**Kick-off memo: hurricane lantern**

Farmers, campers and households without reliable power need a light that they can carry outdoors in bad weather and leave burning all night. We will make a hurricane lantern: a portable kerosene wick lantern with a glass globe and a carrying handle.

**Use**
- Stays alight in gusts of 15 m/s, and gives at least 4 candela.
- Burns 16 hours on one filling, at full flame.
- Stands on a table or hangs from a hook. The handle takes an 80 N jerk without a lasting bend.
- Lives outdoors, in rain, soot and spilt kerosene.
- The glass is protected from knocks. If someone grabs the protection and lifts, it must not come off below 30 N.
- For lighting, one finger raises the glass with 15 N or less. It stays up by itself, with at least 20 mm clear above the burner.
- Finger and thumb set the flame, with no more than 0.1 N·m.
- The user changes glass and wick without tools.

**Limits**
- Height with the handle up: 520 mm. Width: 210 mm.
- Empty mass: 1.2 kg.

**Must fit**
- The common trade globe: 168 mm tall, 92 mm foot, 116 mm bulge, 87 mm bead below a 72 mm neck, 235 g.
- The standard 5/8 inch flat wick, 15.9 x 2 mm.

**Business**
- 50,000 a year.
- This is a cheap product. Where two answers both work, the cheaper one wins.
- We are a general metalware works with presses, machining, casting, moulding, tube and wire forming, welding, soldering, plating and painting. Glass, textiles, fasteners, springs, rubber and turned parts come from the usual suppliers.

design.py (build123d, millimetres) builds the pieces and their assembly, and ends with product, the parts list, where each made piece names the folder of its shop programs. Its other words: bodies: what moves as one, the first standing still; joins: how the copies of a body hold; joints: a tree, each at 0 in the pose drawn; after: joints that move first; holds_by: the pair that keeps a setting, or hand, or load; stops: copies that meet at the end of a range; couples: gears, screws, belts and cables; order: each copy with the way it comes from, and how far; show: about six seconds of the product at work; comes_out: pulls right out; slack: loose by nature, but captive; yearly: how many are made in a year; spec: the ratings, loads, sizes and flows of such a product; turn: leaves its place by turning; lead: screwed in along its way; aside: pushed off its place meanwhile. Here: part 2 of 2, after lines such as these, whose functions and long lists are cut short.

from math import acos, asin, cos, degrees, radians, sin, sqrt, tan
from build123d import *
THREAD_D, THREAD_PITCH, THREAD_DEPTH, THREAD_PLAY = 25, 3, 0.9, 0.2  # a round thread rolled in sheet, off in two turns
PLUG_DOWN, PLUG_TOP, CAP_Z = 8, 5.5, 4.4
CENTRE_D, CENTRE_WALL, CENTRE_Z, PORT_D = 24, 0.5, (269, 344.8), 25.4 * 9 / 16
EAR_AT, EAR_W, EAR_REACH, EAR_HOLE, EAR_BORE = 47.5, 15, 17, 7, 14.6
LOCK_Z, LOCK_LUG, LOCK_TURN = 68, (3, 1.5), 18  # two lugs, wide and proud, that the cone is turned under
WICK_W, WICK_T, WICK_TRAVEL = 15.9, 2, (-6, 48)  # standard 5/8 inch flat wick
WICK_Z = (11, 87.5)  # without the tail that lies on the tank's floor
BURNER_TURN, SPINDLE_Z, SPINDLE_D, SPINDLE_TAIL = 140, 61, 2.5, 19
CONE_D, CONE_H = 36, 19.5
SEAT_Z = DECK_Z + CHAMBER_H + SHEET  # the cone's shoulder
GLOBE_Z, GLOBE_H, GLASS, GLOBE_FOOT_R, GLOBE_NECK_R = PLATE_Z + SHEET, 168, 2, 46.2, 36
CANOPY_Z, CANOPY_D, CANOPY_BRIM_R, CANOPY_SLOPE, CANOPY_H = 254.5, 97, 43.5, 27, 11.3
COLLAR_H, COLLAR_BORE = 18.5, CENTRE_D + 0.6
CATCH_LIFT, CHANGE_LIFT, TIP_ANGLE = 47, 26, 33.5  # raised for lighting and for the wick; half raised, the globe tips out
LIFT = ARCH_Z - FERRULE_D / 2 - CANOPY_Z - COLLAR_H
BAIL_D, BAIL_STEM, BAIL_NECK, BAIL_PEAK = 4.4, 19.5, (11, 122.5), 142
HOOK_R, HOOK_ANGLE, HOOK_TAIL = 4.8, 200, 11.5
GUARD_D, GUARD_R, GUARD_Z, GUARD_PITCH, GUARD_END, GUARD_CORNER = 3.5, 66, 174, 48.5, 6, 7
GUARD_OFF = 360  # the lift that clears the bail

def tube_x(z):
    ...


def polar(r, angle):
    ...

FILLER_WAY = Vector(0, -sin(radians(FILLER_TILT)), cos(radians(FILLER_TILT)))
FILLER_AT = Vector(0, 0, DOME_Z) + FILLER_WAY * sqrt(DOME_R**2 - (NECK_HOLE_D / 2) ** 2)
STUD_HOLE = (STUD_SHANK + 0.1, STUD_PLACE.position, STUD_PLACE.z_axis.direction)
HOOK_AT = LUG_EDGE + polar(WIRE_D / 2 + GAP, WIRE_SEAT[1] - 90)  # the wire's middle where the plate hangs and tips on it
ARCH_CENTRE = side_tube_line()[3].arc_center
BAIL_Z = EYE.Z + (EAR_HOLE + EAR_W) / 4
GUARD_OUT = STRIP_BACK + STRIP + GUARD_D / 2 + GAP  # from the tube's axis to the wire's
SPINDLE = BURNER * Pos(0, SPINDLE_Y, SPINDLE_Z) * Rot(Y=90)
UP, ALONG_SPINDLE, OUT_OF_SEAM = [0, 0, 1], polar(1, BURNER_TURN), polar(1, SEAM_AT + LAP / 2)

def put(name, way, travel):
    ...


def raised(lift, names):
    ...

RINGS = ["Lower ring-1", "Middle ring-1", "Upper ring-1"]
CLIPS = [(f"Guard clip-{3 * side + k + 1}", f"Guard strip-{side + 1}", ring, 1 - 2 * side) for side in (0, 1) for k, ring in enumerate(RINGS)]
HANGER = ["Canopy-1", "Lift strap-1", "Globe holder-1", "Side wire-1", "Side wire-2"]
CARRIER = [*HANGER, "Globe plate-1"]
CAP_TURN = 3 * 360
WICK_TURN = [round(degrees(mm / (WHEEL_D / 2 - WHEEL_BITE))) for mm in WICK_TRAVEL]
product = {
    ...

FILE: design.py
    "joints": [
        {"name": "lift", "type": "slide", "on": "frame", "moves": "carrier", "at": [0, 0, CANOPY_Z + COLLAR_H], "axis": UP, "range": [0, LIFT], "holds_by": ["Lift strap-1", "Top cap-1"]},
        # The knob has no stops: the wick's tail folds on the tank's floor, and it winds right out at either end
        {"name": "knob", "type": "hinge", "on": "frame", "moves": "spindle", "at": SPINDLE.position, "axis": ALONG_SPINDLE, "range": WICK_TURN, "holds_by": ["Star wheel-1", "Wick-1"]},
        {"name": "wick", "type": "slide", "on": "frame", "moves": "wick", "at": [0, 0, SPINDLE_Z], "axis": UP, "range": WICK_TRAVEL, "holds_by": ["Star wheel-1", "Wick-1"]},
        {"name": "filler", "type": "screw", "on": "frame", "moves": "cap", "at": FILLER_AT, "axis": FILLER_WAY, "pitch": THREAD_PITCH, "range": [0, CAP_TURN], "comes_out": True},
        {"name": "bail", "type": "hinge", "on": "frame", "moves": "bail", "at": [0, 0, BAIL_Z], "axis": [1, 0, 0], "slack": True},
        # The guard wedges on the leaning tubes and latches on their studs; with both tabs pulled out it lifts off over the bail.
        {"name": "guard", "type": "slide", "on": "frame", "moves": "guard", "at": [0, 0, GUARD_Z], "axis": UP, "range": [0, GUARD_OFF], "comes_out": True,
         "holds_by": ["Guard latch-1", "Guard stud-1"]},
        # To change the globe: guard off, carrier on its middle catch, thumb loop up. The plate then tips back on its hooks, and the globe lifts out.
        {"name": "tip", "type": "hinge", "on": "carrier", "moves": "plate", "at": [0, 0, HOOK_AT.Y], "axis": [-1, 0, 0], "range": [0, TIP_ANGLE], "slack": True,
         "after": {"guard": GUARD_OFF, "lift": CHANGE_LIFT}, "holds_by": ["Globe holder-1", "Globe-1"]},
        {"name": "globe", "type": "slide", "on": "plate", "moves": "globe", "at": [0, 0, GLOBE_Z], "axis": UP, "range": [0, 30], "comes_out": True,
         "after": {"guard": GUARD_OFF, "lift": CHANGE_LIFT, "tip": TIP_ANGLE}, "holds_by": ["Globe holder-1", "Globe-1"]},
    ],
    "stops": [{"joint": "lift", "at": 0, "between": ["Globe plate-1", "Cone-1"]}, {"joint": "lift", "at": LIFT, "between": ["Canopy-1", "Ferrule-1"]},
              {"joint": "tip", "at": TIP_ANGLE, "between": ["Globe plate-1", "Cone-1"]}],
    "couples": [{"follows": "wick", "drive": "knob", "friction": True, "between": ["Wick-1", "Star wheel-1"]}],
    "spec": {
        "size": [190, 146, 470], "grams": 1050, "hot": {"Cone-1": 250, "Wick-1": 250, "Burner body-1": 90, "Centre tube-1": 220, "Canopy-1": 180},
        "loads": [{"on": "Bail-1", "newtons": 100, "way": UP, "at": [0, -HOOK_R, BAIL_Z + BAIL_PEAK - 5]},
                  {"on": "Middle ring-1", "newtons": 40, "way": UP, "at": [tube_x(GUARD_Z) + GUARD_OUT, 0, GUARD_Z]}],
        "work": [{"drive": "knob", "by": "finger", "out": "wick", "travel": 10}],
        "flows": [{"of": "air", "bar": 0, "in": [0, 0, CENTRE_Z[0] + 3], "out": [0, 0, SEAT_Z + CONE_H - 3], "bore": 3},
                  {"of": "kerosene", "bar": 0, "in": FILLER_AT, "out": [WICK_W, 0, WICK_Z[0]], "open": {"filler": CAP_TURN}}],
    },
    "order": [
        {"put": ["Tank wall-1"]},
        put("Rivet-1", OUT_OF_SEAM, 10), put("Seam screw-1", -OUT_OF_SEAM, 10), put("Seam nut-1", OUT_OF_SEAM, 10), put("Tank bottom-1", UP, 45),
        {"group": "deck", "steps": [{"put": ["Deck-1"]}, put("Filler neck-1", FILLER_WAY, 20), put("Socket-1", UP, 20), put("Air chamber-1", UP, 20)]},
        put("@deck", UP, 20),
        {"group": "head", "steps": [
            {"put": ["Canopy-1"]}, put("Globe holder-1", [0, 0, -1], 40), {"put": ["Side wire-1", "Side wire-2"], "from": [0, 0, -1], "travel": 40},
            put("Centre tube-1", UP, 20), put("Top cap-1", UP, 20)]},
        *[{"group": f"side {n}", "steps": [
            {"put": [f"Side tube-{n}"]}, {**put(f"Ear-{n}", [-s, 0, 0], 20), "turn": {"at": [s * ARCH_CENTRE.X, 0, ARCH_CENTRE.Z], "axis": [0, -s, 0], "angle": 90 - EAR_AT}},
            put(f"Ferrule-{n}", [-s, 0, 0], 15), put(f"Guard stud-{n}", [s * STUD_HOLE[2].X, 0, STUD_HOLE[2].Z], 10)]} for n, s in ((1, 1), (2, -1))],
        put("@side 2", [-1, 0, 0], 70), put("@head", [1, 0, 0], 160), put("@side 1", [1, 0, 0], 70),
        # The strap comes after the brazing; its feet are threaded through the cap and welded on the open dome.
        put("Lift strap-1", UP, 90),
        # The hooks are sprung into the plate's lugs before the guides confine the wires.
        {"put": ["Globe plate-1"], "path": [[0, 0, 5], [0, -150, 0]], "aside": raised(5, HANGER)},
        *[{"put": [f"Wire guide-{n}"], "path": [[24 * n - 36, 0, 0], [0, -90, 0]]} for n in (1, 2)],
        {"group": "burner", "steps": [
            {"put": ["Spindle-1"]}, put("Star wheel-1", ALONG_SPINDLE, 70), put("Star wheel-2", -ALONG_SPINDLE, 25), put("Knob-1", ALONG_SPINDLE, 10),
            put("Wick tube-1", polar(1, BURNER_TURN + 90), 10), put("Burner body-1", [0, 0, -1], 30), put("Baffle-1", UP, 30)]},
        {"put": ["@burner"], "path": [[0, 0, 28.5], [0, 160, 0]], "aside": raised(CATCH_LIFT, CARRIER)},
        {"put": ["Wick-1"], "path": [[0, 0, 80], [0, 110, 0]]},
        {"put": ["Cone-1"], "turn": {"at": [0, 0, SEAT_Z], "axis": UP, "angle": LOCK_TURN}, "path": [[0, 0, 21], [0, -110, 0]],
         "aside": {**raised(CATCH_LIFT, CARRIER), "Wick-1": [0, 0, -3]}},
        {"put": ["Globe-1"], "path": [[0, 0, 25], [0, 150, 0]], "aside": raised(CHANGE_LIFT, HANGER)},
        put("Bail-1", [0, -1, 0], 40),
        {"group": "cap", "steps": [{"put": ["Filler cap-1"]}, put("Cap plug-1", -FILLER_WAY, 15), put("Gasket-1", -FILLER_WAY, 20)]},
        {"put": ["@cap"], "path": [FILLER_WAY * (PLUG_DOWN + 0.5), [0, -60, 0]], "lead": THREAD_PITCH, "at": FILLER_AT},
        *[{"group": f"strip {n}", "steps": [{"put": [f"Guard strip-{n}"]}, put(f"Guard latch-{n}", [-s, 0, 0], 15)]} for n, s in ((1, 1), (2, -1))],
        {"group": "guard", "steps": [
            {"put": RINGS}, put("@strip 1", [-1, 0, 0], 30), put("@strip 2", [1, 0, 0], 30), *[put(clip, [side, 0, 0], 15) for clip, _, _, side in CLIPS]]},
        put("@guard", UP, GUARD_OFF + 20),
    ],
    "show": [
        {"move": {"lift": CATCH_LIFT}, "seconds": 1.2}, {"move": {"knob": 50}, "seconds": 0.8}, {"light": True, "seconds": 0.6}, {"move": {"lift": 0}, "seconds": 1.2},
        {"move": {"knob": 15}, "seconds": 0.7}, {"move": {"bail": 80}, "seconds": 0.8}, {"move": {"bail": 0}, "seconds": 0.8},
    ],
}
